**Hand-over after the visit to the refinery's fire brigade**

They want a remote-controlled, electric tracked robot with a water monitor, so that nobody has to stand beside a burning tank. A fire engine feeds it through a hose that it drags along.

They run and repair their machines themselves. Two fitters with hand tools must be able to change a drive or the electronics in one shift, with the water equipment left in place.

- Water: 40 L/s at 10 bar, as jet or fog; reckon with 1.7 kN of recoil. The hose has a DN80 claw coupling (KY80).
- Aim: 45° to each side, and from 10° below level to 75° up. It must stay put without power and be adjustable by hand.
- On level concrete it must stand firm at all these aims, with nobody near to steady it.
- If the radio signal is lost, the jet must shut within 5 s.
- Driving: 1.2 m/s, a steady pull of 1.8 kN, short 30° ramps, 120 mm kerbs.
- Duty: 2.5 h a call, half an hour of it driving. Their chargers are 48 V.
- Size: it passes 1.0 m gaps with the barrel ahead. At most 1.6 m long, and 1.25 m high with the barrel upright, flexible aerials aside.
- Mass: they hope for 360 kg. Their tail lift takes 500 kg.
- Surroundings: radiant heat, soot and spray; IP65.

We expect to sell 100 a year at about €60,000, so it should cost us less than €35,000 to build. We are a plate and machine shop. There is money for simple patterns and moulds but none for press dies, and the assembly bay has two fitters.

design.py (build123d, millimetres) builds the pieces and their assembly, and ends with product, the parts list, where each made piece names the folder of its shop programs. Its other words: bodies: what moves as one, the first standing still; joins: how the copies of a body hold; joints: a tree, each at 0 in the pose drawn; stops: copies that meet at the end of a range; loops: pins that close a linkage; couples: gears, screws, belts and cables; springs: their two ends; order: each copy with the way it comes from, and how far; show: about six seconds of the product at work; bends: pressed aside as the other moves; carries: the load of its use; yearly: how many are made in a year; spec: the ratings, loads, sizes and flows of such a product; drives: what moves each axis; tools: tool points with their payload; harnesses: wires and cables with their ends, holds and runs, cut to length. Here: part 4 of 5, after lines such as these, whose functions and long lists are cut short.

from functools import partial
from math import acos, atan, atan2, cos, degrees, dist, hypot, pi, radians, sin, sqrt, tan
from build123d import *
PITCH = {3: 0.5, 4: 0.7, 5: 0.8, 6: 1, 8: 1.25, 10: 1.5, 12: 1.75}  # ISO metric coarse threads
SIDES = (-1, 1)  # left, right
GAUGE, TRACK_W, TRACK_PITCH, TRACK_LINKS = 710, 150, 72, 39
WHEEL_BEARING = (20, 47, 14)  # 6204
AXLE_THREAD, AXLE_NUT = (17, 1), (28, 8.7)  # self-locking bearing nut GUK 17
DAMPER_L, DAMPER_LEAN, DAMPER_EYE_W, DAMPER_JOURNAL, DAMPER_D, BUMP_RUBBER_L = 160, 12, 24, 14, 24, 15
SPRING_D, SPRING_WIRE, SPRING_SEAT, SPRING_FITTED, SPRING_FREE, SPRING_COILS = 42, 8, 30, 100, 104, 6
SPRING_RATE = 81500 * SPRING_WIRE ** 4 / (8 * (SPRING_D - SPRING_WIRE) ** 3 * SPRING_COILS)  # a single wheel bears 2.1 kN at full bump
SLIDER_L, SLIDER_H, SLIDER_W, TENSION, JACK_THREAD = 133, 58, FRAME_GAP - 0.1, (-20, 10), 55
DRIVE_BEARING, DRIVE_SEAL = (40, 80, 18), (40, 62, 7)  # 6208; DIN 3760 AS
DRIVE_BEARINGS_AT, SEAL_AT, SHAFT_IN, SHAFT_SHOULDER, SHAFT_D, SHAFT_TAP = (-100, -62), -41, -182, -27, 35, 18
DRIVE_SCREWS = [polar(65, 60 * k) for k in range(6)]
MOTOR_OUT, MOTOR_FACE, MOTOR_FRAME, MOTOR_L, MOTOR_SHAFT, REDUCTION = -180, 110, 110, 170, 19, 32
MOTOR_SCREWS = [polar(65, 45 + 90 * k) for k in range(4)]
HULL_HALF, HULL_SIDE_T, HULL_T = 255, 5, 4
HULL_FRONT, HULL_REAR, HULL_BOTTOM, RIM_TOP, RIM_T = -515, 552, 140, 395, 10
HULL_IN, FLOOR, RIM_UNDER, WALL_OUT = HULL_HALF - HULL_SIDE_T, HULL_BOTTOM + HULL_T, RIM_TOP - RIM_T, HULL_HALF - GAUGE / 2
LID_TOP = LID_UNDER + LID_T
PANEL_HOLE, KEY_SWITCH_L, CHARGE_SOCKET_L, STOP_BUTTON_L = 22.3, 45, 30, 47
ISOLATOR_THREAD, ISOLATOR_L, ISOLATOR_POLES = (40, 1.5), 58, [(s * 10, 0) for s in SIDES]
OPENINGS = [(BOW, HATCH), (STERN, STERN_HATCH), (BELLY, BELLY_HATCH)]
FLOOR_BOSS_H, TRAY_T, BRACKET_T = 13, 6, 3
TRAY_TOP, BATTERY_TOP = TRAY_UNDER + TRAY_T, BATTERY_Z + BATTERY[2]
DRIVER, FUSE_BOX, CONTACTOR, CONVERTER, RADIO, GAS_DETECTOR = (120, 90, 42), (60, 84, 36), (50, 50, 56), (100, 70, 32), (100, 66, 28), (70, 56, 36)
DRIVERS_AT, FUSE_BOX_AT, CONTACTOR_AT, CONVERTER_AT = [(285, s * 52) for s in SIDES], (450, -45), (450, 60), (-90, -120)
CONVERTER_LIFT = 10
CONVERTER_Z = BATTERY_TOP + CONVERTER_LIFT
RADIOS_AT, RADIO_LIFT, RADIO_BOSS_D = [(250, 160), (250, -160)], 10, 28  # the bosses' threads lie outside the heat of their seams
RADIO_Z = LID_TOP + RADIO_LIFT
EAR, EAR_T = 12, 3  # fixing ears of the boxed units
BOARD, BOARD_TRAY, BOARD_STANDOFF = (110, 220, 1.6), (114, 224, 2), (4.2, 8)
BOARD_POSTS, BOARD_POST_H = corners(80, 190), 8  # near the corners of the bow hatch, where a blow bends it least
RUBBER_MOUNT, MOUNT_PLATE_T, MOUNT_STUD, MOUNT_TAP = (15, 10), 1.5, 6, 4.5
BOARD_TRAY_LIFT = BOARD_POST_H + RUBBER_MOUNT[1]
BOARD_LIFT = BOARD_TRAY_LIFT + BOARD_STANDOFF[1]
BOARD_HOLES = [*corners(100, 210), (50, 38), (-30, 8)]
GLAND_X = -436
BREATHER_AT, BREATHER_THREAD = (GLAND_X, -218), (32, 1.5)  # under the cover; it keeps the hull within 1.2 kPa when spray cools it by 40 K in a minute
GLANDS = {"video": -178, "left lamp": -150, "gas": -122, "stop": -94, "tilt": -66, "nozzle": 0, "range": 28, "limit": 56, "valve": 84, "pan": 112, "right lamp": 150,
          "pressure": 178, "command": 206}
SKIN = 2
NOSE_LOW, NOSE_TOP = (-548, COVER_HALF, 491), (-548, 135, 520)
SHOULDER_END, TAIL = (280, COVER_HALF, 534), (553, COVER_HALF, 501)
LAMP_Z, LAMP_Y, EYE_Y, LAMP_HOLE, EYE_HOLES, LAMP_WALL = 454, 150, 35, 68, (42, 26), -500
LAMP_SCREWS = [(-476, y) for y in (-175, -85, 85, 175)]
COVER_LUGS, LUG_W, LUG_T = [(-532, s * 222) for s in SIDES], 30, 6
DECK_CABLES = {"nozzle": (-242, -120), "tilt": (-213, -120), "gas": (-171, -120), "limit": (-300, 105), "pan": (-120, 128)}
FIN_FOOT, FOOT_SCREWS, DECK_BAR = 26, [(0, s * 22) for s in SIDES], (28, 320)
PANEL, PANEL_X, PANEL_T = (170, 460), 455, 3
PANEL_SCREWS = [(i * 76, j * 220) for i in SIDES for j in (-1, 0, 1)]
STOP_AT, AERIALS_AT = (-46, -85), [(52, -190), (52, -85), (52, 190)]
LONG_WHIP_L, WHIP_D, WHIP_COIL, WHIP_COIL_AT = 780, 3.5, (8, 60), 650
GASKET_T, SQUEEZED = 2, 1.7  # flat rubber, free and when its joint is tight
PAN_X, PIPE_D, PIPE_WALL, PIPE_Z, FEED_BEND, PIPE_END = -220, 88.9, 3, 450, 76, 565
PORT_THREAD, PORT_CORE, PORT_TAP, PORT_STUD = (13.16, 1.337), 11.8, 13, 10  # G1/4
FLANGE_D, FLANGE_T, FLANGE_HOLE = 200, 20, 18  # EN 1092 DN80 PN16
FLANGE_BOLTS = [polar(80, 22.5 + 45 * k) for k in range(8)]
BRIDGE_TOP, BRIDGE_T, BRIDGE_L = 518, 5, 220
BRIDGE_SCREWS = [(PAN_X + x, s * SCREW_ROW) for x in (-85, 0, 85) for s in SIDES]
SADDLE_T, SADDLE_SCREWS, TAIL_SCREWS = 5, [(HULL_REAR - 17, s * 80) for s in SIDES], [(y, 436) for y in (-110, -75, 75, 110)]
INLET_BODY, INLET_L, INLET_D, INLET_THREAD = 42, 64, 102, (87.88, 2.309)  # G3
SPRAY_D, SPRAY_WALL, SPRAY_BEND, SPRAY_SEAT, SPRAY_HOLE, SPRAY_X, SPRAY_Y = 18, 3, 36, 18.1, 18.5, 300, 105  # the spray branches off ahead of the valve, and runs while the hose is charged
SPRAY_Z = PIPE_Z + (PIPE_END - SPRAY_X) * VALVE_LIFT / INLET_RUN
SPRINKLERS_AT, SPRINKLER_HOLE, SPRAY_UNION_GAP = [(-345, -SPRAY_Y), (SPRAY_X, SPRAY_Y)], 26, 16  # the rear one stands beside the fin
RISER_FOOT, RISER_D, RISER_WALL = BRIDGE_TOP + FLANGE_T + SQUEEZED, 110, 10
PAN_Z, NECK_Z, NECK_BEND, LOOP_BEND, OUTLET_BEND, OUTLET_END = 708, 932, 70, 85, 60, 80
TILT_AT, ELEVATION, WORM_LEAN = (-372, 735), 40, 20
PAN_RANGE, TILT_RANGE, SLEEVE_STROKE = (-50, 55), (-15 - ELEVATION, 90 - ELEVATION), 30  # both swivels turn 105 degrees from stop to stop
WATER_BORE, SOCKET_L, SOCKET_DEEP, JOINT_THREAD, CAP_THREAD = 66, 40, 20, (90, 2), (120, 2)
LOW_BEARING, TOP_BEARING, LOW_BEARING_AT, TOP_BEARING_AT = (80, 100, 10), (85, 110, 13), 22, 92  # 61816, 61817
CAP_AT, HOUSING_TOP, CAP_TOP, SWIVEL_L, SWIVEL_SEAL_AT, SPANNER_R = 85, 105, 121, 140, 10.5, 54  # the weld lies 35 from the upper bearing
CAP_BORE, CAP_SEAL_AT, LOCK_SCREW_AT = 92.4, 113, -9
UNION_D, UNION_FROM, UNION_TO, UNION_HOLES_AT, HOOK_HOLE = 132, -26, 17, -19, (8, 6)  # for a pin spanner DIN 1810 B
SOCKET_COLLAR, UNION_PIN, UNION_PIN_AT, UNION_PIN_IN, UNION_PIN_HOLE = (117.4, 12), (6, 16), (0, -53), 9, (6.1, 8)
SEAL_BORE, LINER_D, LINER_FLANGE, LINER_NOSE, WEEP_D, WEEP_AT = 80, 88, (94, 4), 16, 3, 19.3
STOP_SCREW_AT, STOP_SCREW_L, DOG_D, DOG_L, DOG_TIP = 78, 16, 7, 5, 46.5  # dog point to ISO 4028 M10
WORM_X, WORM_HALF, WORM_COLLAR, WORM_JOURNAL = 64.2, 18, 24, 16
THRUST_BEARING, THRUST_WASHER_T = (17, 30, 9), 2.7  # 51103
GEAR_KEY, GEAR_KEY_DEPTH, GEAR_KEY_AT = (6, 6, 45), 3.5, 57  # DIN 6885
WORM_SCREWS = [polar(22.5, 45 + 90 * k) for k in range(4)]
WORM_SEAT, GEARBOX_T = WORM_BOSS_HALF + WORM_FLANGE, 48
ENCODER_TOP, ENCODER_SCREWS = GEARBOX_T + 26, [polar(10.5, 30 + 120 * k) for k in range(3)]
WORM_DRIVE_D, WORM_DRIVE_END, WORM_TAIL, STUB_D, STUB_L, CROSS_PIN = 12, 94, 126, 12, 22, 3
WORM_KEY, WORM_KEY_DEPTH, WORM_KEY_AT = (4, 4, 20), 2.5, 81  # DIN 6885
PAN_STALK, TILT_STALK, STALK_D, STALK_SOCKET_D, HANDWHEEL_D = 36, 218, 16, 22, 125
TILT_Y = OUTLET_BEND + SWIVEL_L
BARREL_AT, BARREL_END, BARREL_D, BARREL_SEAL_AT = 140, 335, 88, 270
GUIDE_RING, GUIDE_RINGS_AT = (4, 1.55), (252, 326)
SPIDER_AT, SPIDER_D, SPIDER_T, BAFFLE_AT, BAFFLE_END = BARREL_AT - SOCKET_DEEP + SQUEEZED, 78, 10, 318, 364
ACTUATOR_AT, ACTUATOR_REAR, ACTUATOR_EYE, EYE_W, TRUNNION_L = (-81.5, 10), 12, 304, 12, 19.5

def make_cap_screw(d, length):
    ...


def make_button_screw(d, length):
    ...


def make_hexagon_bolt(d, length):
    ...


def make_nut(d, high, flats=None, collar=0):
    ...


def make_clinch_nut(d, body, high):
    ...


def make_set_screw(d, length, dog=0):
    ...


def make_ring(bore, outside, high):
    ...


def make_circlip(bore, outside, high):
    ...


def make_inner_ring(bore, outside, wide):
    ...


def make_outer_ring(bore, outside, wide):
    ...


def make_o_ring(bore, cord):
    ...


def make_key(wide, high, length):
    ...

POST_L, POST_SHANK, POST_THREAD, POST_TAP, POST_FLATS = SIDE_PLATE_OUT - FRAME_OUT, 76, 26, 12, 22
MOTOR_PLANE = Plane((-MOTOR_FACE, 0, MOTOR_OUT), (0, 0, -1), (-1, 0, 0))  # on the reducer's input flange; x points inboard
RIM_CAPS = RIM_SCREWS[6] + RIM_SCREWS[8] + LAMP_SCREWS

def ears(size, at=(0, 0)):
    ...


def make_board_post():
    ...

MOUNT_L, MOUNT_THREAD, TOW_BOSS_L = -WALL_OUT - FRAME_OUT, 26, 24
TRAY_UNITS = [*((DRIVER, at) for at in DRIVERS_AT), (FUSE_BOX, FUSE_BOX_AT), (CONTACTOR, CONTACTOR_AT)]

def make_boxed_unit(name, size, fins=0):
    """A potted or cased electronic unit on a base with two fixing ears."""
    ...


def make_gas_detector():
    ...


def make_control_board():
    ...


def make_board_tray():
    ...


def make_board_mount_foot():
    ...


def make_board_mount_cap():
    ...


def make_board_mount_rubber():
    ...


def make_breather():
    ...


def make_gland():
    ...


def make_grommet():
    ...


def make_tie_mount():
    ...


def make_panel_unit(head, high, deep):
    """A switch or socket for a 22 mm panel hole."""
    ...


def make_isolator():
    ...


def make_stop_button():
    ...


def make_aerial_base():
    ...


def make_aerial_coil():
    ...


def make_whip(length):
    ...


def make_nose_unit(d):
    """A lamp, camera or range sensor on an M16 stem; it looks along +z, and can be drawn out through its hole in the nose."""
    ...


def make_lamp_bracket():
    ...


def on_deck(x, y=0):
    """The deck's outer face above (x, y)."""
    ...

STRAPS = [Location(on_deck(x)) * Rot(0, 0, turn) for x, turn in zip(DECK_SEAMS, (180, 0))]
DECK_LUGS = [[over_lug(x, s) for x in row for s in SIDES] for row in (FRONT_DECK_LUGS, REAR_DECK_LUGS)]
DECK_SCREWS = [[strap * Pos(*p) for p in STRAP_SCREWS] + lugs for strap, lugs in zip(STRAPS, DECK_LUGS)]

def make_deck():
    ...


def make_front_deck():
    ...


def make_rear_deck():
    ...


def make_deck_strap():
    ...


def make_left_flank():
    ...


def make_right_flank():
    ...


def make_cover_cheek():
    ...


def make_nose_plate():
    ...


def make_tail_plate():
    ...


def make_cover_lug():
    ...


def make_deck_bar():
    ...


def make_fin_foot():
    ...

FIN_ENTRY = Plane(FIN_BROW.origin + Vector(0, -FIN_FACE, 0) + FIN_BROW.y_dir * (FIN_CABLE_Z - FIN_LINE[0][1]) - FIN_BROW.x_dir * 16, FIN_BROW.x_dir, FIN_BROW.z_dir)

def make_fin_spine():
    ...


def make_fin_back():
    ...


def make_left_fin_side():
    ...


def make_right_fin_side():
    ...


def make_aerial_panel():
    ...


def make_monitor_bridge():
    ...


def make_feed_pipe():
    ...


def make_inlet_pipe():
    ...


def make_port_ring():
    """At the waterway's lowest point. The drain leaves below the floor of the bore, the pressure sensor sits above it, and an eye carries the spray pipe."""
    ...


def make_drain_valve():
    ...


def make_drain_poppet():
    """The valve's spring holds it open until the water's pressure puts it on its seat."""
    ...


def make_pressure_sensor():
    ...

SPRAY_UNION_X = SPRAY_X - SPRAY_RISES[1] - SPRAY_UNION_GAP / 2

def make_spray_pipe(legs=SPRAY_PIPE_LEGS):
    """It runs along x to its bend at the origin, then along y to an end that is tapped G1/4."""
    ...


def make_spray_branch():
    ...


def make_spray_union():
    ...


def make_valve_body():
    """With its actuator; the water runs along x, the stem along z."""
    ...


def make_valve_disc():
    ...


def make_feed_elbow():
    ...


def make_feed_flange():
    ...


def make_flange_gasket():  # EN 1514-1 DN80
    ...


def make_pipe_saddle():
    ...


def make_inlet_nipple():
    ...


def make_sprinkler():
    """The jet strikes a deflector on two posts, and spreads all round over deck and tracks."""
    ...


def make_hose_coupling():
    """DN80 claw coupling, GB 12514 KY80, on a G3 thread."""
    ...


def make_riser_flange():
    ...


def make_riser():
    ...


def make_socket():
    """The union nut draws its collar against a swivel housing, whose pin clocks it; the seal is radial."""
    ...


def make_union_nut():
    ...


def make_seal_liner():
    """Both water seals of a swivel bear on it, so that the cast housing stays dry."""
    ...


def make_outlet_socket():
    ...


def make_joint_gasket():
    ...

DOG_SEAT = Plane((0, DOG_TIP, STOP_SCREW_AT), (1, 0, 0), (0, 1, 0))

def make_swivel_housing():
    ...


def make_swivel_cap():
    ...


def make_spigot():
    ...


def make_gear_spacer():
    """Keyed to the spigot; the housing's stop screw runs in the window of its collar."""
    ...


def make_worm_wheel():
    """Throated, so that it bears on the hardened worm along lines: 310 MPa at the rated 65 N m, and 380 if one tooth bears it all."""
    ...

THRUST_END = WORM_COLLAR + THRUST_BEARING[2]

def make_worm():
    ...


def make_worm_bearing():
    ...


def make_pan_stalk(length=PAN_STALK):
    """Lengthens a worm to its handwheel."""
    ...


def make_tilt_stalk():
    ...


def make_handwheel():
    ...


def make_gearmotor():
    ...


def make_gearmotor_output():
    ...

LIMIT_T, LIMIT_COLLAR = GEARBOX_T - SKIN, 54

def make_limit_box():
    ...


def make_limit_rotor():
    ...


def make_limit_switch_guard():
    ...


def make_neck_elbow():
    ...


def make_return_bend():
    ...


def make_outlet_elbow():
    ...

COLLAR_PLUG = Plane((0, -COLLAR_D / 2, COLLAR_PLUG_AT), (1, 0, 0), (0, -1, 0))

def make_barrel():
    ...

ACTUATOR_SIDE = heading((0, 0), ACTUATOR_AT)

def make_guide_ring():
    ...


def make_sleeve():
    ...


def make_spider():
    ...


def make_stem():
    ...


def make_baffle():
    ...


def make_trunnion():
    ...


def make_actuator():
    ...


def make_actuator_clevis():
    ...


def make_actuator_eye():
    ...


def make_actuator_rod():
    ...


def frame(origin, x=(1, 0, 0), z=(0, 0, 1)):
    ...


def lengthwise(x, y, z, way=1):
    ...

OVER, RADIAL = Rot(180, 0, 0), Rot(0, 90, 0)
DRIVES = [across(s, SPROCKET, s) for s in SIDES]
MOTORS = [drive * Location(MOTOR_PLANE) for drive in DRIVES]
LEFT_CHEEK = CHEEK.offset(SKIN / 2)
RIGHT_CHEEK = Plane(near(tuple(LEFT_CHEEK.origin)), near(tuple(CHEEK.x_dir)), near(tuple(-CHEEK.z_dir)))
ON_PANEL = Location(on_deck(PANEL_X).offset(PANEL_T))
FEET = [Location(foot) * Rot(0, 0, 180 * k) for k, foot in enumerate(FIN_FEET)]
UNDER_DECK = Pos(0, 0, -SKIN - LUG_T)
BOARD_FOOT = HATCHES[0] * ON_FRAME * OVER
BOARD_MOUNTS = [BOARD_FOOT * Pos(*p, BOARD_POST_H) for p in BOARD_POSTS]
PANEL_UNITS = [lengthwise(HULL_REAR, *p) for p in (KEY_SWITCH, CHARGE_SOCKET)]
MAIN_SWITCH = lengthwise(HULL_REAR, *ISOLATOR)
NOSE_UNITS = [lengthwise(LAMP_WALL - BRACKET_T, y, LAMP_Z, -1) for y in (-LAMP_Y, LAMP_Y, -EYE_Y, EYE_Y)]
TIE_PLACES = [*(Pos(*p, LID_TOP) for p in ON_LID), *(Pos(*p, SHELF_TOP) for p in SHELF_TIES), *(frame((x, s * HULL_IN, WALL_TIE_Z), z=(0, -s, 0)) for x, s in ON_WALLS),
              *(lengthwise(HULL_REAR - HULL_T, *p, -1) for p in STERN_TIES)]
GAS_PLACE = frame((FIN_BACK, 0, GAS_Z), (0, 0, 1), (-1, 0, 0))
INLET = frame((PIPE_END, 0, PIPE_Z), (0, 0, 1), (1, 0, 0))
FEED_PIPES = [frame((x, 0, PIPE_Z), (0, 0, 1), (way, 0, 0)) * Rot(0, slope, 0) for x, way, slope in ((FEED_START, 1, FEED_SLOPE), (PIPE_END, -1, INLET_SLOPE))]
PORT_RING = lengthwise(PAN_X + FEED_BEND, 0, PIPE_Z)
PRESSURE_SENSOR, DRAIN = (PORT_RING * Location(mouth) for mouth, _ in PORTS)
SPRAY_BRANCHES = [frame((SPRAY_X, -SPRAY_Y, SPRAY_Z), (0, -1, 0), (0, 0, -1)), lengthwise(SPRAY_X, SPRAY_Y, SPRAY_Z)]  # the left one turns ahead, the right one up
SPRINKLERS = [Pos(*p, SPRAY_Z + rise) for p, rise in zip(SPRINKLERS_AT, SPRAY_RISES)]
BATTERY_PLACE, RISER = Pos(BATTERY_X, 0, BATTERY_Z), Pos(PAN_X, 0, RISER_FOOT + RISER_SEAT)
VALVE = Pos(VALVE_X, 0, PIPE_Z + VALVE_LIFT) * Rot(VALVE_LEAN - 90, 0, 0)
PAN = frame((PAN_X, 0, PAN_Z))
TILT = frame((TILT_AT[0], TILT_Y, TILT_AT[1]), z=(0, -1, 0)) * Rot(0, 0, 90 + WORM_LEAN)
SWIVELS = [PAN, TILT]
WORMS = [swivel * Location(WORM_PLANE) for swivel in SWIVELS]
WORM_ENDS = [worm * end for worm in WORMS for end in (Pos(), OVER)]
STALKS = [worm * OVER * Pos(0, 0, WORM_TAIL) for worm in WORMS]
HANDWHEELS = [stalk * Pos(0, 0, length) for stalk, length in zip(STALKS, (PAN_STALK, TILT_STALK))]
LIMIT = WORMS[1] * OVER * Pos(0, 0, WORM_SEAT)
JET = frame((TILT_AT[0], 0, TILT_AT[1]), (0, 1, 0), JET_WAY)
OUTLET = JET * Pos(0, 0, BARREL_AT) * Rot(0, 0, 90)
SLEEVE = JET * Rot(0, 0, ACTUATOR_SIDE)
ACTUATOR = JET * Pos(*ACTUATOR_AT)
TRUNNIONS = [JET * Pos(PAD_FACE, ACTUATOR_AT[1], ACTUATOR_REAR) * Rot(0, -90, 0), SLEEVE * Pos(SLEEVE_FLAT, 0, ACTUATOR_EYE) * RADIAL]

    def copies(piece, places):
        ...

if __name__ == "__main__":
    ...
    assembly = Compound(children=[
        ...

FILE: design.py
        *copies(make_boxed_unit("Motor driver", DRIVER, 5), [Pos(*p, TRAY_TOP) for p in DRIVERS_AT]),  # Motor driver
        Pos(*FUSE_BOX_AT, TRAY_TOP) * make_boxed_unit("Fuse box", FUSE_BOX),  # Fuse box
        Pos(*CONTACTOR_AT, TRAY_TOP) * make_boxed_unit("Contactor", CONTACTOR),  # Contactor
        Pos(*CONVERTER_AT, CONVERTER_Z) * make_boxed_unit("Converter", CONVERTER, 4),  # Converter
        Pos(*RADIOS_AT[0], RADIO_Z) * make_boxed_unit("Command radio", RADIO, 3),  # Command radio
        Pos(*RADIOS_AT[1], RADIO_Z) * make_boxed_unit("Video radio", RADIO, 3),  # Video radio
        *copies(make_cap_screw(4, 10), [Pos(*p, TRAY_TOP + EAR_T) for unit in TRAY_UNITS for p in ears(*unit)]),  # Unit screw
        *copies(make_cap_screw(4, 10), [Pos(*p, RADIO_Z + EAR_T) for at in RADIOS_AT for p in ears(RADIO, at)]),  # Radio screw
        *copies(make_ring(4, 7.1, CONVERTER_LIFT), [Pos(*p, BATTERY_TOP) for p in ears(CONVERTER, CONVERTER_AT)]),  # Converter standoff
        *copies(make_cap_screw(4, 8), [Pos(*p, CONVERTER_Z + EAR_T) for p in ears(CONVERTER, CONVERTER_AT)]),  # Converter screw
        *copies(make_board_post(), [BOARD_FOOT * Pos(*p) for p in BOARD_POSTS]),  # Board post
        *copies(make_board_mount_foot(), BOARD_MOUNTS),  # Board mount foot
        *copies(make_board_mount_rubber(), BOARD_MOUNTS),  # Board mount rubber
        *copies(make_board_mount_cap(), BOARD_MOUNTS),  # Board mount cap
        BOARD_FOOT * Pos(0, 0, BOARD_TRAY_LIFT) * make_board_tray(),  # Board tray
        *copies(make_button_screw(4, 6), [BOARD_FOOT * Pos(*p, BOARD_TRAY_LIFT + BOARD_TRAY[2]) for p in BOARD_POSTS]),  # Board tray screw
        *copies(make_ring(3, *BOARD_STANDOFF), [BOARD_FOOT * Pos(*p, BOARD_TRAY_LIFT) for p in BOARD_HOLES]),  # Board standoff
        BOARD_FOOT * Pos(0, 0, BOARD_LIFT) * make_control_board(),  # Control board
        *copies(make_cap_screw(3, 6), [BOARD_FOOT * Pos(*p, BOARD_LIFT + BOARD[2]) for p in BOARD_HOLES]),  # Board screw
        *copies(make_gland(), [Pos(GLAND_X, y, RIM_TOP) for y in GLANDS.values()]),  # Gland
        Pos(*BREATHER_AT, RIM_TOP) * make_breather(),  # Breather
        *copies(make_tie_mount(), TIE_PLACES),  # Tie mount
        PANEL_UNITS[0] * make_panel_unit(30, 12, KEY_SWITCH_L),  # Key switch
        PANEL_UNITS[1] * make_panel_unit(32, 18, CHARGE_SOCKET_L),  # Charge socket
        *copies(make_nut(22, 5, 27), [u * OVER * Pos(0, 0, HULL_T) for u in PANEL_UNITS] + [ON_PANEL * Pos(*STOP_AT, -PANEL_T) * OVER]),  # Panel nut
        MAIN_SWITCH * make_isolator(),  # Isolator
        MAIN_SWITCH * OVER * Pos(0, 0, HULL_T) * make_nut(ISOLATOR_THREAD[0], 6, 46),  # Isolator nut
        make_lamp_bracket(),  # Lamp bracket
        *copies(make_cap_screw(6, 12), [Pos(*p, RIM_TOP + BRACKET_T) for p in LAMP_SCREWS]),  # Bracket screw
        *copies(make_nose_unit(LAMP_HOLE - 2), NOSE_UNITS[:2]),  # Lamp
        NOSE_UNITS[2] * make_nose_unit(EYE_HOLES[0] - 2),  # Camera
        NOSE_UNITS[3] * make_nose_unit(EYE_HOLES[1] - 2),  # Range sensor
        *copies(make_nut(16, 8), [u * OVER * Pos(0, 0, BRACKET_T) for u in NOSE_UNITS]),  # Stem nut

        make_deck(),  # Deck
        make_front_deck(),  # Front deck
        make_rear_deck(),  # Rear deck
        *copies(make_deck_strap(), [strap * UNDER_DECK for strap in STRAPS]),  # Deck strap
        *copies(make_button_screw(6, 10), DECK_SCREWS[0] + DECK_SCREWS[1]),  # Deck screw
        make_left_flank(),  # Left flank
        make_right_flank(),  # Right flank
        *copies(make_cover_cheek(), [Location(LEFT_CHEEK), Location(RIGHT_CHEEK)]),  # Cover cheek
        lengthwise(NOSE_LOW[0], 0, 0, -1) * make_nose_plate(),  # Nose plate
        *copies(make_tail_plate(), [lengthwise(TAIL[0] + SKIN / 2, 0, 0, s) for s in SIDES]),  # Tail plate
        *copies(make_cover_lug(), [Pos(*p, RIM_TOP) for p in COVER_LUGS] + [lug * UNDER_DECK for lug in DECK_LUGS[0] + DECK_LUGS[1]]),  # Cover lug
        *copies(make_cap_screw(6, 16), [Pos(*p, RIM_UNDER) * OVER for p in COVER_LUGS]),  # Nose screw
        *copies(make_button_screw(5, 10), [lengthwise(TAIL[0] + SKIN, *p) for p in TAIL_SCREWS]),  # Tail screw
        *copies(make_deck_bar(), [foot * UNDER_DECK for foot in FEET]),  # Deck bar
        *copies(make_clinch_nut(6, 11, 4), [foot * UNDER_DECK * Pos(*p) * OVER for foot in FEET for p in FOOT_SCREWS]),  # Fin nut
        *copies(make_clinch_nut(5, 8.7, 2), [ON_PANEL * Pos(*p, -PANEL_T - SKIN) * OVER for p in PANEL_SCREWS]),  # Clinch nut
        *copies(make_grommet(), [Location(on_deck(*p)) for p in DECK_CABLES.values()] + [Location(FIN_ENTRY)]),  # Grommet
        make_fin_spine(),  # Fin spine
        make_fin_back(),  # Fin back
        make_left_fin_side(),  # Left fin side
        make_right_fin_side(),  # Right fin side
        *copies(make_fin_foot(), FEET),  # Fin foot
        *copies(make_button_screw(6, 20), [foot * Pos(*p, LUG_T) for foot in FEET for p in FOOT_SCREWS]),  # Fin screw
        GAS_PLACE * make_gas_detector(),  # Gas detector
        *copies(make_button_screw(4, 8), [GAS_PLACE * Pos(*p, -SKIN) * OVER for p in ears(GAS_DETECTOR)]),  # Detector screw
        Location(on_deck(PANEL_X)) * make_aerial_panel(),  # Aerial panel
        *copies(make_button_screw(5, 10), [ON_PANEL * Pos(*p) for p in PANEL_SCREWS]),  # Panel screw
        ON_PANEL * Pos(*STOP_AT) * make_stop_button(),  # Stop button
        *copies(make_aerial_base(), [ON_PANEL * Pos(*p) for p in AERIALS_AT]),  # Aerial base
        *copies(make_nut(12, 6), [ON_PANEL * Pos(*p, -PANEL_T) * OVER for p in AERIALS_AT]),  # Aerial nut
        *copies(make_aerial_coil(), [ON_PANEL * Pos(*p) for p in AERIALS_AT]),  # Aerial coil
        *copies(make_whip(112), [ON_PANEL * Pos(*p) for p in AERIALS_AT[:2]]),  # Short whip
        ON_PANEL * Pos(*AERIALS_AT[2]) * make_whip(LONG_WHIP_L),  # Long whip
        ON_PANEL * Pos(*AERIALS_AT[2], WHIP_COIL_AT) * make_ring(WHIP_D, *WHIP_COIL),  # Whip coil

        make_monitor_bridge(),  # Monitor bridge
        *copies(make_cap_screw(8, 20), [Pos(*p, LID_TOP + BRIDGE_T) for p in BRIDGE_SCREWS]),  # Bridge screw
        FEED_PIPES[0] * make_feed_pipe(),  # Feed pipe
        FEED_PIPES[1] * make_inlet_pipe(),  # Inlet pipe
        PORT_RING * make_port_ring(),  # Port ring
        DRAIN * make_drain_valve(),  # Drain valve
        DRAIN * make_drain_poppet(),  # Drain poppet
        PRESSURE_SENSOR * make_pressure_sensor(),  # Pressure sensor
        *copies(make_spray_branch(), SPRAY_BRANCHES),  # Spray branch
        lengthwise(SPRAY_UNION_X, -SPRAY_Y, SPRAY_Z) * make_spray_union(),  # Spray union
        frame((*SPRINKLERS_AT[0], SPRAY_Z), (-1, 0, 0), (0, 1, 0)) * make_spray_pipe(),  # Spray pipe
        VALVE * make_valve_body(),  # Valve body
        VALVE * make_valve_disc(),  # Valve disc
        Pos(PAN_X + FEED_BEND, 0, PIPE_Z + FEED_BEND) * make_feed_elbow(),  # Feed elbow
        Pos(PAN_X, 0, BRIDGE_TOP) * make_feed_flange(),  # Feed flange
        make_pipe_saddle(),  # Pipe saddle
        *copies(make_cap_screw(8, 20), [Pos(*p, LID_TOP + SADDLE_T) for p in SADDLE_SCREWS]),  # Saddle screw
        INLET * make_inlet_nipple(),  # Inlet nipple
        INLET * Pos(0, 0, INLET_BODY + 2) * make_hose_coupling(),  # Hose coupling
        Pos(PAN_X, 0, RISER_FOOT - (GASKET_T + SQUEEZED) / 2) * make_flange_gasket(),  # Flange gasket
        Pos(PAN_X, 0, RISER_FOOT) * make_riser_flange(),  # Riser flange
        *copies(make_hexagon_bolt(16, 65), [Pos(PAN_X + x, y, RISER_FOOT + FLANGE_T) for x, y in FLANGE_BOLTS]),  # Flange bolt
        *copies(make_nut(16, 14.8), [Pos(PAN_X + x, y, BRIDGE_TOP - BRIDGE_T * ((x, y) in FLANGE_BOLTS[1:-1])) * OVER for x, y in FLANGE_BOLTS]),  # Flange nut
        RISER * make_riser(),  # Riser
        *copies(make_sprinkler(), SPRINKLERS),  # Sprinkler

        *copies(make_socket(), SWIVELS),  # Socket
        *copies(make_union_nut(), SWIVELS),  # Union nut
        *copies(make_ring(3.6, *UNION_PIN), [s * Pos(*UNION_PIN_AT, UNION_PIN_IN - UNION_PIN[1]) for s in SWIVELS]),  # Union pin
        *copies(make_seal_liner(), SWIVELS),  # Seal liner
        *copies(make_o_ring(75, 3), [s * Pos(0, 0, -LINER_NOSE / 2) for s in SWIVELS]),  # Union O-ring
        OUTLET * make_outlet_socket(),  # Outlet socket
        OUTLET * Pos(0, 0, -SOCKET_DEEP - (GASKET_T - SQUEEZED) / 2) * make_joint_gasket(),  # Joint gasket
        *copies(make_set_screw(8, 10), [s * Pos(RISER_D / 2 + 10, 0, UNION_HOLES_AT) * RADIAL for s in SWIVELS]),  # Lock screw
        *copies(make_set_screw(10, STOP_SCREW_L, DOG_L), [s * Location(DOG_SEAT.offset(STOP_SCREW_L)) for s in SWIVELS]),  # Stop screw
        OUTLET * Pos(JOINT_THREAD[0] / 2 + 10, 0, LOCK_SCREW_AT) * RADIAL * make_set_screw(8, 10),  # Barrel screw
        *copies(make_swivel_housing(), SWIVELS),  # Swivel housing
        *copies(make_swivel_cap(), [PAN, TILT * Rot(0, 0, 90 - WORM_LEAN)]),  # Swivel cap
        *copies(make_spigot(), SWIVELS),  # Spigot
        *copies(make_o_ring(75, 3), [s * Pos(0, 0, SWIVEL_SEAL_AT) for s in SWIVELS]),  # Swivel O-ring

        *copies(make_o_ring(87, 3), [s * Pos(0, 0, CAP_SEAL_AT) for s in SWIVELS]),  # Cap O-ring
        *copies(make_circlip(76.5, 86, 2.5), [s * Pos(0, 0, LOW_BEARING_AT - 2.55) for s in SWIVELS]),  # Swivel circlip
        *copies(make_inner_ring(*LOW_BEARING), [s * Pos(0, 0, LOW_BEARING_AT) for s in SWIVELS]),  # Lower bearing inner ring
        *copies(make_outer_ring(*LOW_BEARING), [s * Pos(0, 0, LOW_BEARING_AT) for s in SWIVELS]),  # Lower bearing outer ring
        *copies(make_inner_ring(*TOP_BEARING), [s * Pos(0, 0, TOP_BEARING_AT) for s in SWIVELS]),  # Upper bearing inner ring
        *copies(make_outer_ring(*TOP_BEARING), [s * Pos(0, 0, TOP_BEARING_AT) for s in SWIVELS]),  # Upper bearing outer ring
        *copies(make_gear_spacer(), SWIVELS),  # Gear spacer
        *copies(make_worm_wheel(), SWIVELS),  # Worm wheel
        *copies(make_key(*GEAR_KEY), [s * Pos(LOW_BEARING[0] / 2 - GEAR_KEY_DEPTH, 0, GEAR_KEY_AT) for s in SWIVELS]),  # Gear key
        *copies(make_worm(), WORMS),  # Worm
        *copies(make_worm_bearing(), WORM_ENDS),  # Worm bearing
        *copies(make_ring(*THRUST_BEARING[:2], THRUST_BEARING[2] - THRUST_WASHER_T - 0.05), [w * Pos(0, 0, WORM_COLLAR) for w in WORM_ENDS]),  # Thrust bearing inner ring
        *copies(make_ring(THRUST_BEARING[0] + 1, THRUST_BEARING[1], THRUST_WASHER_T), [w * Pos(0, 0, THRUST_END - THRUST_WASHER_T) for w in WORM_ENDS]),  # Thrust bearing outer ring
        *copies(make_key(*WORM_KEY), [w * Pos(WORM_DRIVE_D / 2 - WORM_KEY_DEPTH, 0, WORM_KEY_AT) for w in WORMS]),  # Worm key
        *copies(make_gearmotor(), [w * Pos(0, 0, WORM_SEAT) for w in WORMS]),  # Gearmotor
        *copies(make_gearmotor_output(), [w * Pos(0, 0, WORM_SEAT) for w in WORMS]),  # Gearmotor output
        *copies(make_cap_screw(3, 6), [w * Pos(*p, WORM_SEAT + ENCODER_TOP) for w in WORMS for p in ENCODER_SCREWS]),  # Encoder screw
        *copies(make_cap_screw(5, 65), [w * Pos(*p, WORM_SEAT + GEARBOX_T) for w in (*WORMS, WORMS[1] * OVER) for p in WORM_SCREWS]),  # Long worm screw
        *copies(make_cap_screw(5, 16), [WORMS[0] * OVER * Pos(*p, WORM_SEAT) for p in WORM_SCREWS]),  # Short worm screw
        LIMIT * make_limit_box(),  # Limit switch box
        LIMIT * make_limit_rotor(),  # Limit switch rotor
        LIMIT * Pos(WORM_JOURNAL / 2 + 3.97, 0, LIMIT_COLLAR) * RADIAL * make_set_screw(4, 4),  # Collar screw
        LIMIT * make_limit_switch_guard(),  # Limit switch guard
        STALKS[0] * make_pan_stalk(),  # Pan stalk
        STALKS[1] * make_tilt_stalk(),  # Tilt stalk
        *copies(make_handwheel(), HANDWHEELS),  # Handwheel
        *copies(make_ring(1.8, CROSS_PIN, STALK_SOCKET_D), [s * Pos(-STALK_SOCKET_D / 2, 0, STUB_L / 2) * RADIAL for s in STALKS]),  # Stalk pin
        *copies(make_ring(1.8, CROSS_PIN, 26), [h * Pos(-13, 0, STUB_L / 2) * RADIAL for h in HANDWHEELS]),  # Handwheel pin
        lengthwise(PAN_X, 0, PAN_Z + SWIVEL_L) * make_neck_elbow(),  # Neck elbow
        frame((PAN_X, TILT_Y + SOCKET_L, NECK_Z), (0, 1, 0), (TILT_AT[1] - NECK_Z, 0, PAN_X - TILT_AT[0])) * make_return_bend(),  # Return bend
        JET * Rot(90, 0, 0) * make_outlet_elbow(),  # Outlet elbow
        JET * make_barrel(),  # Barrel
        JET * Pos(0, 0, BARREL_SEAL_AT) * make_o_ring(83, 3),  # Barrel O-ring
        *copies(make_guide_ring(), [JET * Pos(0, 0, z - GUIDE_RING[0] / 2) for z in GUIDE_RINGS_AT]),  # Guide ring
        JET * Location(COLLAR_PLUG) * make_cap_screw(4, 8),  # Collar plug
        SLEEVE * make_sleeve(),  # Sleeve
        JET * Pos(0, 0, SPIDER_AT) * make_spider(),  # Spider
        JET * make_stem(),  # Stem
        JET * make_baffle(),  # Baffle
        *copies(make_nut(10, 8.4, collar=3), [JET * Pos(0, 0, SPIDER_AT) * OVER, JET * Pos(0, 0, BAFFLE_END)]),  # Baffle nut
        *copies(make_trunnion(), TRUNNIONS),  # Trunnion
        *copies(make_ring(6.4, 12, 1.6), [t * Pos(0, 0, TRUNNION_L + EYE_W) for t in TRUNNIONS]),  # Trunnion washer
        *copies(make_cap_screw(6, 40), [t * Pos(0, 0, TRUNNION_L + EYE_W + 1.6) for t in TRUNNIONS]),  # Trunnion screw
        ACTUATOR * make_actuator(),  # Actuator
        ACTUATOR * make_actuator_eye(),  # Actuator eye
        ACTUATOR * make_actuator_clevis(),  # Actuator clevis
        ACTUATOR * Rot(0, 0, ACTUATOR_SIDE) * make_actuator_rod(),  # Actuator rod
    ])


# What each piece is
RED, YELLOW, BLACK, GREY = "#c81e14 paint", "#f0cc14 paint", "#1c1c20 paint", "#2c3038 paint"
ANODISED = "#26272c anodised"
S235, S355, C45, DC01, ALU, INOX = "mild steel S235", "structural steel S355", "steel C45", "steel DC01", "aluminium 6061-T6", "stainless steel 304"
FREE_CUTTING, CAST_ALU, SHEET_ALU, BRONZE = "free-cutting steel 11SMnPb30", "aluminium A356", "aluminium 5052-H32", "phosphor bronze"


def thread(male, d, pitch, start, end, at=(0, 0), plane=Plane.XY):
    return {"male": male, "d": d, "pitch": pitch, "from": plane.from_local_coords((*at, start)), "to": plane.from_local_coords((*at, end))}


def unit(name, material, finish, grams, *threads):
    return {"bought": name, "material": material, "finish": finish, "grams": grams, **({"threads": list(threads)} if threads else {})}


MADE = {  # steel at the nose and aluminium at the tail keep the weight ahead of the last road wheel
    (S235, GREY): ["Hull bottom", "Hull side", "Hull rim", "Hull rib", "Mount boss", "Floor boss", "Tow boss", "Monitor bridge", "Lamp bracket",
                   "Rim cap", "Hatch frame", "Stern frame", "Belly frame", "Board post", "Weight pad", "Nose weight"],
    (ALU, GREY): ["Lid", "Radio boss", "Stern hatch"],
    (S355, GREY): ["Hatch", "Belly hatch"],
    (S355, BLACK): ["Frame plate", "Rocker", "Arm cheek", "Bogie arm cheek", "Bogie beam", "Pivot hub", "Bogie hub", "Wheel boss", "Carrier boss", "Jack anchor", "Idler disc"],
    (C45, "blackened steel"): ["Sprocket", "Sprocket hub"],
    (C45, "zinc steel"): ["Axle", "Clevis pin", "Post"],
    ("alloy steel 42CrMo4", "nickel-plated"): ["Drive shaft"],
    (FREE_CUTTING, "blackened steel"): ["Frame spacer", "Damper sleeve"],
    (S235, "zinc steel"): ["Hub washer", "Battery clamp", "Idler slider"],
    (S235, RED): ["Cover lug", "Deck strap"],
    (DC01, RED): ["Deck", "Front deck", "Left flank", "Right flank", "Tail plate", "Limit switch guard"],
    (SHEET_ALU, RED): ["Rear deck", "Deck bar", "Aerial panel", "Fin spine", "Fin back", "Left fin side", "Right fin side", "Fin foot"],
    (DC01, YELLOW): ["Cover cheek", "Nose plate"],
    (ALU, ANODISED): ["Wheel disc", "Drive housing", "Barrel", "Sleeve", "Baffle", "Trunnion", "Seal liner"],
    (SHEET_ALU, ANODISED): ["Wheel cap"],
    (SHEET_ALU, "aluminium"): ["Board tray"],
    (ALU, RED): ["Side plate", "Riser flange", "Riser", "Socket", "Outlet socket", "Swivel cap", "Spigot", "Union nut"],
    (ALU, "aluminium"): ["Gear spacer", "Power tray"],
    (CAST_ALU, RED): ["Swivel housing", "Neck elbow", "Return bend", "Outlet elbow"],
    (INOX, "stainless steel"): ["Feed pipe", "Inlet pipe", "Port ring", "Spray branch", "Spray pipe", "Feed flange", "Pipe saddle", "Inlet nipple", "Spider"],
    ("stainless steel 420", "stainless steel"): ["Worm"],
    ("stainless steel 303", "stainless steel"): ["Pan stalk", "Tilt stalk", "Stem", "Pivot pin", "Bogie pin"],
    (BRONZE, "bronze"): ["Worm wheel"],
    (BRONZE, RED): ["Worm bearing"],
    ("rubber NR", "black rubber"): ["Tyre", "Rocker spring"],
    ("TPU", "black plastic"): ["Bogie buffer"],
    ("rubber EPDM", "black rubber"): ["Joint gasket", "Flange gasket"],
    ("foam", "black rubber"): ["Lid gasket", "Hatch seal", "Stern seal", "Belly seal"],  # closed-cell EPDM, self-adhesive
    ("FR4", "green"): ["Control board"],
}
PLANNED_THREADS = {
    "Post": [thread(True, 12, PITCH[12], -POST_SHANK, POST_THREAD - POST_SHANK)],
    "Mount boss": [thread(False, 12, PITCH[12], MOUNT_L, MOUNT_L - MOUNT_THREAD)],
    "Idler slider": [thread(False, 12, PITCH[12], SLIDER_L, SLIDER_L - JACK_THREAD, plane=Plane.YZ)],
    "Union nut": [thread(False, *CAP_THREAD, UNION_TO - 0.5, 4 - SOCKET_COLLAR[1])],
    "Outlet socket": [thread(False, *JOINT_THREAD, 0, 4 - SOCKET_DEEP)],
    "Swivel housing": [thread(True, *CAP_THREAD, 0, UNION_TO - 4), thread(True, *CAP_THREAD, HOUSING_TOP - 0.3, CAP_AT + 4)],
    "Swivel cap": [thread(False, *CAP_THREAD, CAP_AT + 1, HOUSING_TOP - 4)],
    "Barrel": [thread(True, *JOINT_THREAD, SPIDER_AT, BARREL_AT - 4)],
}
STANDARD = {  # what has no self-locking nut goes in with medium thread locker
    "ISO4762 M3x6": ["Board screw", "Encoder screw"], "ISO4762 M4x8": ["Converter screw", "Collar plug"], "ISO4762 M4x10": ["Unit screw", "Radio screw"],
    "ISO4762 M5x16": ["Short worm screw"], "ISO4762 M5x65": ["Long worm screw"], "ISO4762 M6x12": ["Tray screw", "Bracket screw"],
    "ISO4762 M6x16": ["Lid screw", "Nose screw", "Battery screw"], "ISO4762 M6x40": ["Trunnion screw"], "ISO4762 M8x20": ["Bridge screw", "Saddle screw"], "ISO4762 M8x25": ["Motor screw"],
    "ISO4762 M8x30": ["Drive screw"], "ISO4762 M8x70": ["Clamp bolt"], "ISO4762 M10x20": ["Hub screw"], "ISO4762 M10x70": ["Damper bolt", "Weight screw"],
    "ISO10642 M6x12": ["Belly screw"], "ISO10642 M6x25": ["Bow screw"], "ISO7380 M4x6": ["Board tray screw"],
    "ISO7380 M4x8": ["Cap screw", "Detector screw"], "ISO7380 M5x10": ["Panel screw", "Tail screw"], "ISO7380 M6x10": ["Hatch screw", "Deck screw"], "ISO7380 M6x12": ["Side plate screw"],
    "ISO7380 M6x20": ["Fin screw"], "ISO7380 M10x20": ["Sprocket screw", "Pivot screw"], "ISO4017 M12x80": ["Mount bolt", "Jack screw"], "ISO4017 M16x65": ["Flange bolt"],
    "ISO4026 M4x4": ["Collar screw"], "ISO4026 M8x10": ["Barrel screw", "Lock screw"], "ISO4032 M16": ["Flange nut"], "ISO4035 M12": ["Jack nut"], "ISO4035 M12x1": ["Aerial nut"],
    "ISO4035 M16x1.5": ["Stem nut"], "ISO7040 M8": ["Clamp nut"], "ISO7040 M10": ["Baffle nut", "Damper nut"],
    "ISO7089 M6": ["Trunnion washer", "Small stop washer"], "ISO7089 M8": ["Large stop washer"], "ISO2338 8x55": ["Slider dowel"], "DIN6799 9": ["E-clip"],
    "CLINCH M5": ["Clinch nut"], "CLINCH M6": ["Battery nut", "Fin nut"], "STANDOFF M3x8": ["Board standoff"], "STANDOFF M4x10": ["Converter standoff"],
    "ORING 145x3": ["Flange O-ring"], "ORING 75x3": ["Swivel O-ring", "Union O-ring"], "ORING 87x3": ["Cap O-ring"], "ORING 83x3": ["Barrel O-ring"],
}
TRACTION_MOTOR = "brushless motor 48 V 1500 W 3000 rpm, 110 frame, with 12 N m spring brake and encoder"
REDUCER = f"right-angle planetary reducer {REDUCTION}:1, 400 N m, hollow shaft {SHAFT_D} with two keyways, output disengaged by a knob for towing"
DAMPER = f"coil-over damper {DAMPER_L} mm, spring {SPRING_WIRE} x {SPRING_D}, {SPRING_COILS} active coils, ground ends, {SPRING_RATE:.0f} N/mm, free length {SPRING_FREE}, with bump rubber"
GEARMOTOR = ("sealed DC gear motor 24 V 60 W 75 rpm 5 N m, planetary and bevel stages that turn back by hand with 0.4 N m, "
             "absolute multi-turn encoder 1 to 10 V, hollow shaft 12")
NOZZLE_DRIVE = f"electric linear actuator 24 V, 750 N, 7 mm/s, stroke {SLEEVE_STROKE}, with end switches and position sensor 1 to 10 V, IP67"
LIMIT_SWITCH = "geared rotary limit switch, two contacts 24 V 1 A, hollow shaft 16, IP67"
MAIN_VALVE = ("three-piece butterfly valve DN80 PN16, weld ends, EPDM seat, with electric actuator 24 V 60 W 50 N m, 3 s, positioned by RS-485, "
              "whose capacitor shuts it on loss of supply, IP67")
BOARD_MOUNT = "rubber buffer 15 x 10, kind B, M4 x 6 stud and M4 tapped hole, 45 Shore A"
DRAIN_VALVE = "automatic drain valve G1/4 PN16, sprung open under 0.3 bar"
AERIAL = "whip aerial 50 ohm on an M12 bulkhead base with SMA socket"
UNITS = {
    "Track": unit(f"rubber track {TRACK_W} x {TRACK_PITCH} x {TRACK_LINKS}, steel cord and cores", "rubber", "#26272b rubber", 17200),
    "Motor stator": unit(TRACTION_MOTOR, "steel", "black paint", 5200), "Motor rotor": unit(TRACTION_MOTOR, "steel", "steel", 2300),
    "Motor brake": unit(TRACTION_MOTOR, "steel", "zinc steel", 1500), "Motor encoder": unit(TRACTION_MOTOR, "aluminium", "black plastic", 150),
    "Reducer": unit(REDUCER, "steel", "aluminium", 10500, *(thread(False, 8, PITCH[8], WALL_OUT - HULL_SIDE_T, WALL_OUT - HULL_SIDE_T - 17, p) for p in DRIVE_SCREWS),
                    *(thread(False, 8, PITCH[8], 0, -14, p, MOTOR_PLANE) for p in MOTOR_SCREWS)),
    "Reducer output": unit(REDUCER, "steel", "steel", 700), "Reducer input": unit(REDUCER, "steel", "steel", 260),
    **{f"{kind} bearing {ring} ring": unit(f"ball bearing {name}-2RS C3, {size[0]} x {size[1]} x {size[2]}", steel, "steel", grams)
       for kind, name, size, steel, masses in (("Drive", "6208", DRIVE_BEARING, "bearing steel", (130, 240)), ("Lower", "S61816", LOW_BEARING, "stainless steel 420", (62, 90)),
                                               ("Upper", "S61817", TOP_BEARING, "stainless steel 420", (110, 160)), ("Wheel", "6204", WHEEL_BEARING, "bearing steel", (38, 68)))
       for ring, grams in zip(("inner", "outer"), masses)},
    **{f"Thrust bearing {ring} ring": unit("thrust ball bearing S51103, 17 x 30 x 9", "stainless steel 420", "steel", grams) for ring, grams in (("inner", 16), ("outer", 9))},
    "Guide ring": {**unit("split guide ring 88 x 4 x 1.55, carbon-filled PTFE", "PTFE", "black plastic", 3.5), "flexible": True},
    "Shaft seal": unit("double-lip oil seal DIN 3760 40-62-7", "rubber NBR", "black rubber", 18),
    "Drive circlip": {**unit("internal circlip DIN 472 80 x 2.5", "spring steel", "blackened steel", 22), "flexible": True},
    "Wheel circlip": {**unit("internal circlip DIN 472 47 x 1.75", "spring steel", "blackened steel", 7), "flexible": True},
    "Swivel circlip": {**unit("external circlip DIN 471 80 x 2.5", "spring steel", "blackened steel", 27), "flexible": True},
    "Sealing washer": unit("bonded seal M8, 8.7 x 14 x 1, nitrile, 400 bar", "steel", "zinc steel", 0.7),
    "Axle nut": unit("self-locking bearing nut GUK M17 x 1 with nylon insert", "steel", "zinc steel", 22, thread(False, *AXLE_THREAD, 0, AXLE_NUT[1])),
    "Stop screw": unit("set screw with dog point ISO 4028 M10 x 16", "stainless steel", "stainless steel", 6, thread(True, 10, PITCH[10], 0, DOG_L - STOP_SCREW_L)),
    "Bush": unit("flanged bronze bush 20 x 23 x 11.5, PTFE-lined, needs no grease", "bronze", "bronze", 13),
    "Mount washer": unit("heavy washer DIN 7349 M12", "steel", "zinc steel", 27),
    "Pivot washer": unit("large washer ISO 7093 M10", "stainless steel", "stainless steel", 12),
    "Damper body": unit(DAMPER, "steel", "black paint", 280), "Damper rod": unit(DAMPER, "steel", "chrome", 170), "Damper spring": unit(DAMPER, "spring steel", "black paint", 330),
    "Damper buffer": unit(DAMPER, "rubber", "black rubber", 5),
    "Towing eye": unit("eye bolt DIN 580 M12", "steel", "zinc steel", 180, thread(True, 12, PITCH[12], 0, -20)),
    "Battery": unit("lithium iron phosphate battery 48 V 60 Ah with BMS protection, thermistor, a 150 A fuse in its power port and a 15 A fuse in its charge port", "steel", "blue paint", 34000),
    "Motor driver": unit("brushless motor driver 48 V, 40 A, 100 A peak, with CAN, precharge and brake output", "aluminium", ANODISED, 750),
    "Isolator": unit("battery isolator switch 60 V 150 A, M40 single-hole mounting, lockable handle, finger-safe terminals for 35 mm2, IP67", "PA6", "red plastic", 210,
                     thread(True, *ISOLATOR_THREAD, 0, -14)),
    "Isolator nut": unit("lock nut M40 x 1.5", "brass", "nickel-plated", 28, thread(False, *ISOLATOR_THREAD, 0, 6)),
    "Breather": unit("membrane vent M32 x 1.5, 16 L/min at 1.2 kPa, with a relief valve that opens at 5 kPa, IP67", "aluminium", ANODISED, 40, thread(True, *BREATHER_THREAD, 0, -9)),
    "Board mount foot": unit(BOARD_MOUNT, "steel", "zinc steel", 2.6, thread(True, 4, PITCH[4], 0, -MOUNT_STUD)), "Board mount rubber": unit(BOARD_MOUNT, "rubber", "black rubber", 1.3),
    "Board mount cap": unit(BOARD_MOUNT, "steel", "zinc steel", 2.5, thread(False, 4, PITCH[4], RUBBER_MOUNT[1], RUBBER_MOUNT[1] - MOUNT_TAP)),
    "Fuse box": unit("fuse box 58 V with minus bar, fuses 100 A and 10 A", "PA6", "black plastic", 250),
    "Contactor": unit("contactor 48 V 150 A, coil 24 V", "PA6", "grey plastic", 350),
    "Converter": unit("DC converter 48 V to 24 V 12 A", "aluminium", "aluminium", 400),
    "Command radio": unit("command radio 12 V 2 W, IP67", "aluminium", "aluminium", 280),
    "Video radio": unit("video transmitter 12 V 6 W, two aerials, IP67", "aluminium", "aluminium", 300),
    "Gland": unit("brass cable gland M16 x 1.5, cable 5 to 9 mm, IP68", "brass", "nickel-plated", 26, thread(True, 16, 1.5, 0, -6)),
    "Grommet": unit("split rubber grommet for a 20 mm hole, 6 mm cable", "rubber", "black rubber", 3),
    "Tie mount": unit("self-adhesive cable tie mount 25 x 25", "ABS", "black plastic", 2),
    "Key switch": unit("key switch 22 mm, 1 NO, 60 V 10 A, IP67", "zinc", "chrome", 70, thread(True, 22, 1.5, 0, -14)),
    "Charge socket": unit("charge socket 22 mm, 2 poles, 60 V 20 A, with cap, IP67", "PA6", "black plastic", 45, thread(True, 22, 1.5, 0, -14)),
    "Stop button": unit("emergency stop button 22 mm, 40 mm head, twist release, 1 NC, sealed contact block, IP67", "PA6", "red plastic", 45, thread(True, 22, 1.5, 0, -14)),
    "Panel nut": unit("panel nut M22 x 1.5", "brass", "nickel-plated", 9, thread(False, 22, 1.5, 0, 5)),
    "Lamp": unit("LED lamp 24 V 10 W, IP67", "aluminium", "black plastic", 220, thread(True, 16, 1.5, 0, -14)),
    "Camera": unit("camera 12 V 1.5 W, IP67", "aluminium", "black plastic", 70, thread(True, 16, 1.5, 0, -14)),
    "Range sensor": unit("ultrasonic range sensor 24 V 0.5 W, IP67", "stainless steel", "stainless steel", 90, thread(True, 16, 1.5, 0, -14)),
    "Gas detector": unit("gas, temperature and humidity detector 24 V 2 W, RS-485", "aluminium", "grey plastic", 260, *(thread(False, 4, PITCH[4], 0, 9, p) for p in ears(GAS_DETECTOR))),
    "Aerial base": unit(AERIAL, "brass", "chrome", 55, thread(True, 12, 1, 0, -14)), "Aerial coil": unit(AERIAL, "PA6", "black plastic", 25),
    "Short whip": unit(AERIAL, "stainless steel", "stainless steel", 8), "Long whip": unit(AERIAL, "stainless steel", "stainless steel", 58), "Whip coil": unit(AERIAL, "PA6", "black plastic", 4),
    "Feed elbow": unit("butt-weld elbow DN80, 90 degrees, short radius, 88.9 x 3", INOX, "stainless steel", 770),
    "Valve body": unit(MAIN_VALVE, INOX, "stainless steel", 5200), "Valve disc": unit(MAIN_VALVE, INOX, "stainless steel", 480),
    "Sprinkler": unit("deflector spray nozzle G1/4, 360 degrees, 35 L/min at 10 bar", INOX, "stainless steel", 20, thread(True, *PORT_THREAD, 0, -PORT_STUD)),
    "Spray union": unit("straight cutting-ring union DIN 2353 18 L", INOX, "stainless steel", 210),
    "Drain valve": unit(DRAIN_VALVE, INOX, "stainless steel", 32, thread(True, *PORT_THREAD, 0, -PORT_STUD)), "Drain poppet": unit(DRAIN_VALVE, INOX, "stainless steel", 2),
    "Pressure sensor": unit("pressure transmitter 0 to 16 bar, G1/4, 24 V 0.3 W, output 1 to 10 V, IP67", INOX, "stainless steel", 60, thread(True, *PORT_THREAD, 0, -PORT_STUD)),
    "Hose coupling": unit("fire hose claw coupling DN80 with G3 thread and seal", "aluminium", "aluminium", 720, thread(False, *INLET_THREAD, 0, INLET_L - INLET_BODY - 2)),
    "Gearmotor": unit(GEARMOTOR, "aluminium", "black paint", 1300, *(thread(False, 3, PITCH[3], ENCODER_TOP, ENCODER_TOP - 8, p) for p in ENCODER_SCREWS)),
    "Gearmotor output": unit(GEARMOTOR, "steel", "steel", 70),
    "Limit switch box": unit(LIMIT_SWITCH, "aluminium", "black plastic", 480), "Limit switch rotor": unit(LIMIT_SWITCH, "steel", "steel", 80, thread(False, 4, PITCH[4], 12, 8, (0, LIMIT_COLLAR), Plane.YZ)),
    "Actuator": unit(NOZZLE_DRIVE, "aluminium", "aluminium", 750), "Actuator eye": unit(NOZZLE_DRIVE, "steel", "blackened steel", 60),
    "Actuator rod": unit(NOZZLE_DRIVE, "aluminium", "chrome", 110), "Actuator clevis": unit(NOZZLE_DRIVE, "aluminium", ANODISED, 35),
    "Handwheel": unit("two-spoke handwheel 125, bore 12", "aluminium", "black paint", 260),
    "Drive key": unit("parallel key DIN 6885 A 10 x 8 x 63", "steel", "steel", 38),
    "Gear key": unit("parallel key DIN 6885 A 6 x 6 x 45", "steel", "steel", 12),
    "Worm key": unit("parallel key DIN 6885 A 4 x 4 x 20", "steel", "steel", 2.4),
    "Stalk pin": unit("spring pin ISO 8752 3 x 22", "stainless steel", "stainless steel", 0.6),
    "Union pin": unit("spring pin ISO 8752 6 x 16", "stainless steel", "stainless steel", 2.2),
    "Handwheel pin": unit("spring pin ISO 8752 3 x 26", "stainless steel", "stainless steel", 0.9),
}
pieces = {name: {"folder": name.lower().replace(" ", "_"), "material": material, "finish": finish} for (material, finish), names in MADE.items() for name in names}
for name, threads in PLANNED_THREADS.items():
    pieces[name]["threads"] = threads
pieces |= {name: {"bought": size} for size, names in STANDARD.items() for name in names} | UNITS
for name in ("Cap screw", "Bow screw", "Hatch screw", "Belly screw", "Pivot screw", "Sprocket screw", "Deck screw", "Fin screw", "Panel screw", "Tail screw", "Detector screw",
             "Long worm screw", "Short worm screw", "Encoder screw", "Baffle nut"):
    pieces[name] |= {"material": INOX, "finish": "stainless steel"}  # A2-70

# How it goes together and moves
UP, DOWN, LEFT, RIGHT, AHEAD, ASTERN = (Vector(v) for v in ((0, 0, 1), (0, 0, -1), (0, -1, 0), (0, 1, 0), (-1, 0, 0), (1, 0, 0)))
bodies, joins, joints, couples, loops, stops, springs, bends, drives = {"hull": ["Hull bottom-1"]}, [], [], [], [], [], [], [], []


def one(piece, k=0):
    return f"{piece}-{k + 1}"


def lot(piece, each, k=0):
    """The copies of set k, where each set has so many."""
    return [one(piece, k * each + i) for i in range(each)]


def firsts(*names):
    return [one(name) for name in names]


def put(what, way=None, travel=80, **more):
    return {"put": [what] if isinstance(what, str) else what, **({"from": way, "travel": travel} if way is not None else {}), **more}


def group(name, *steps):
    return {"group": name, "steps": list(steps)}


def join(how, host, *others):
    joins.extend([other, host, how] for other in others)


def joint(name, on, members, at, axis, kind="hinge", **more):
    bodies[name] = members + bodies.get(name, [])
    joints.append({"name": name, "type": kind, "on": on, "moves": name, "at": at, "axis": axis, **more})


def spot(place, *local):
    return (place * Pos(*local)).position


def way_of(place, *local):
    return spot(place, *local) - place.position


def bearing(kind, k):
    return [one(f"{kind} bearing {ring} ring", k) for ring in ("inner", "outer")]


def hull():
    bottom, rim, sides, ribs = one("Hull bottom"), one("Hull rim"), lot("Hull side", 2), lot("Hull rib", 2)
    frames, caps = firsts("Hatch frame", "Stern frame", "Belly frame"), lot("Rim cap", len(RIM_CAPS))
    join("weld", bottom, rim, *sides, *ribs, *frames, *lot("Floor boss", 8), *lot("Tow boss", 2), one("Weight pad"))  # MIG, watertight; the frames are stitched along their outer edges
    join("weld", rim, *caps)  # TIG, watertight
    steps = [put(bottom), put(lot("Floor boss", 8), UP, 260), put(ribs, UP, 260), put(lot("Tow boss", 2), ASTERN), put(one("Weight pad"), AHEAD), *(put(f, wall.z_dir) for f, (wall, _) in zip(frames, OPENINGS))]
    for k, s in enumerate(SIDES):
        join("weld", sides[k], rim, *ribs, *lot("Mount boss", 6, k))
        steps += [put(sides[k], RIGHT * s), put(lot("Mount boss", 6, k), RIGHT * s)]
    return [*steps, group("rim", put(rim), put(caps, DOWN)), put("@rim", UP), put(lot("Towing eye", 2), ASTERN)]


def track_drive(k, s, hand):
    out = RIGHT * s
    housing, shaft, hub, sprocket, clip, seal = (one(n, k) for n in ("Drive housing", "Drive shaft", "Sprocket hub", "Sprocket", "Drive circlip", "Shaft seal"))
    rings, keys = [bearing("Drive", 2 * k + i) for i in range(2)], lot("Drive key", 4, k)
    motor = [one(f"Motor {n}", k) for n in ("stator", "rotor", "brake", "encoder")]
    reducer = [one(n, k) for n in ("Reducer", "Reducer input", "Reducer output")]
    join("press", shaft, hub, *(r[0] for r in rings))
    join("press", housing, seal, *(r[1] for r in rings))
    join("snap", housing, clip)
    turning = [shaft, hub, sprocket, reducer[2], *keys, *(r[0] for r in rings), *lot("Sprocket screw", 4, k), one("Hub washer", k), one("Hub screw", k)]
    joint(f"{hand} sprocket", "hull", turning, DRIVES[k].position, LEFT)
    joint(f"{hand} rotor", "hull", [motor[1], reducer[1]], MOTORS[k].position, AHEAD)
    couples.append({"follows": f"{hand} rotor", "drive": f"{hand} sprocket", "ratio": s * REDUCTION, "between": reducer[1:], "unit": True})
    drives.append({"joint": f"{hand} sprocket", "by": motor[:2], "rated": 143, "peak": 360, "speed": 562, "brake": True})  # 1.35 m/s; both pull 2.1 kN, and at peak all that the tracks grip
    return [
        group(f"{hand} shaft", put(shaft), put(rings[0], -out, 100), put(rings[1], out, 100)),
        # The housing is warmed to 80 C, so that the bearings slide in with no force on their balls
        group(f"{hand} cartridge", put(housing), put(seal, -out, 90), put(f"@{hand} shaft", -out, 140), put(clip, -out), put(one("Flange O-ring", k), -out),
              put(keys[:2], ASTERN), put(keys[2:], AHEAD)),
        put(f"@{hand} cartridge", out, 150),
        group(f"{hand} drive", put(reducer), put(motor, AHEAD), put(lot("Motor screw", 4, k), AHEAD, 260)),
        put(f"@{hand} drive", path=[-out * 150, UP * 24, ASTERN * 470]),  # through the stern hatch, so that lid and waterway stay on for a repair
        put(lot("Sealing washer", 6, k), out, 130), put(lot("Drive screw", 6, k), out, 130),
        group(f"{hand} sprocket set", put(hub), put(sprocket, -out), put(lot("Sprocket screw", 4, k), out)),
        put(f"@{hand} sprocket set", out), put(one("Hub washer", k), out), put(one("Hub screw", k), out),
    ]
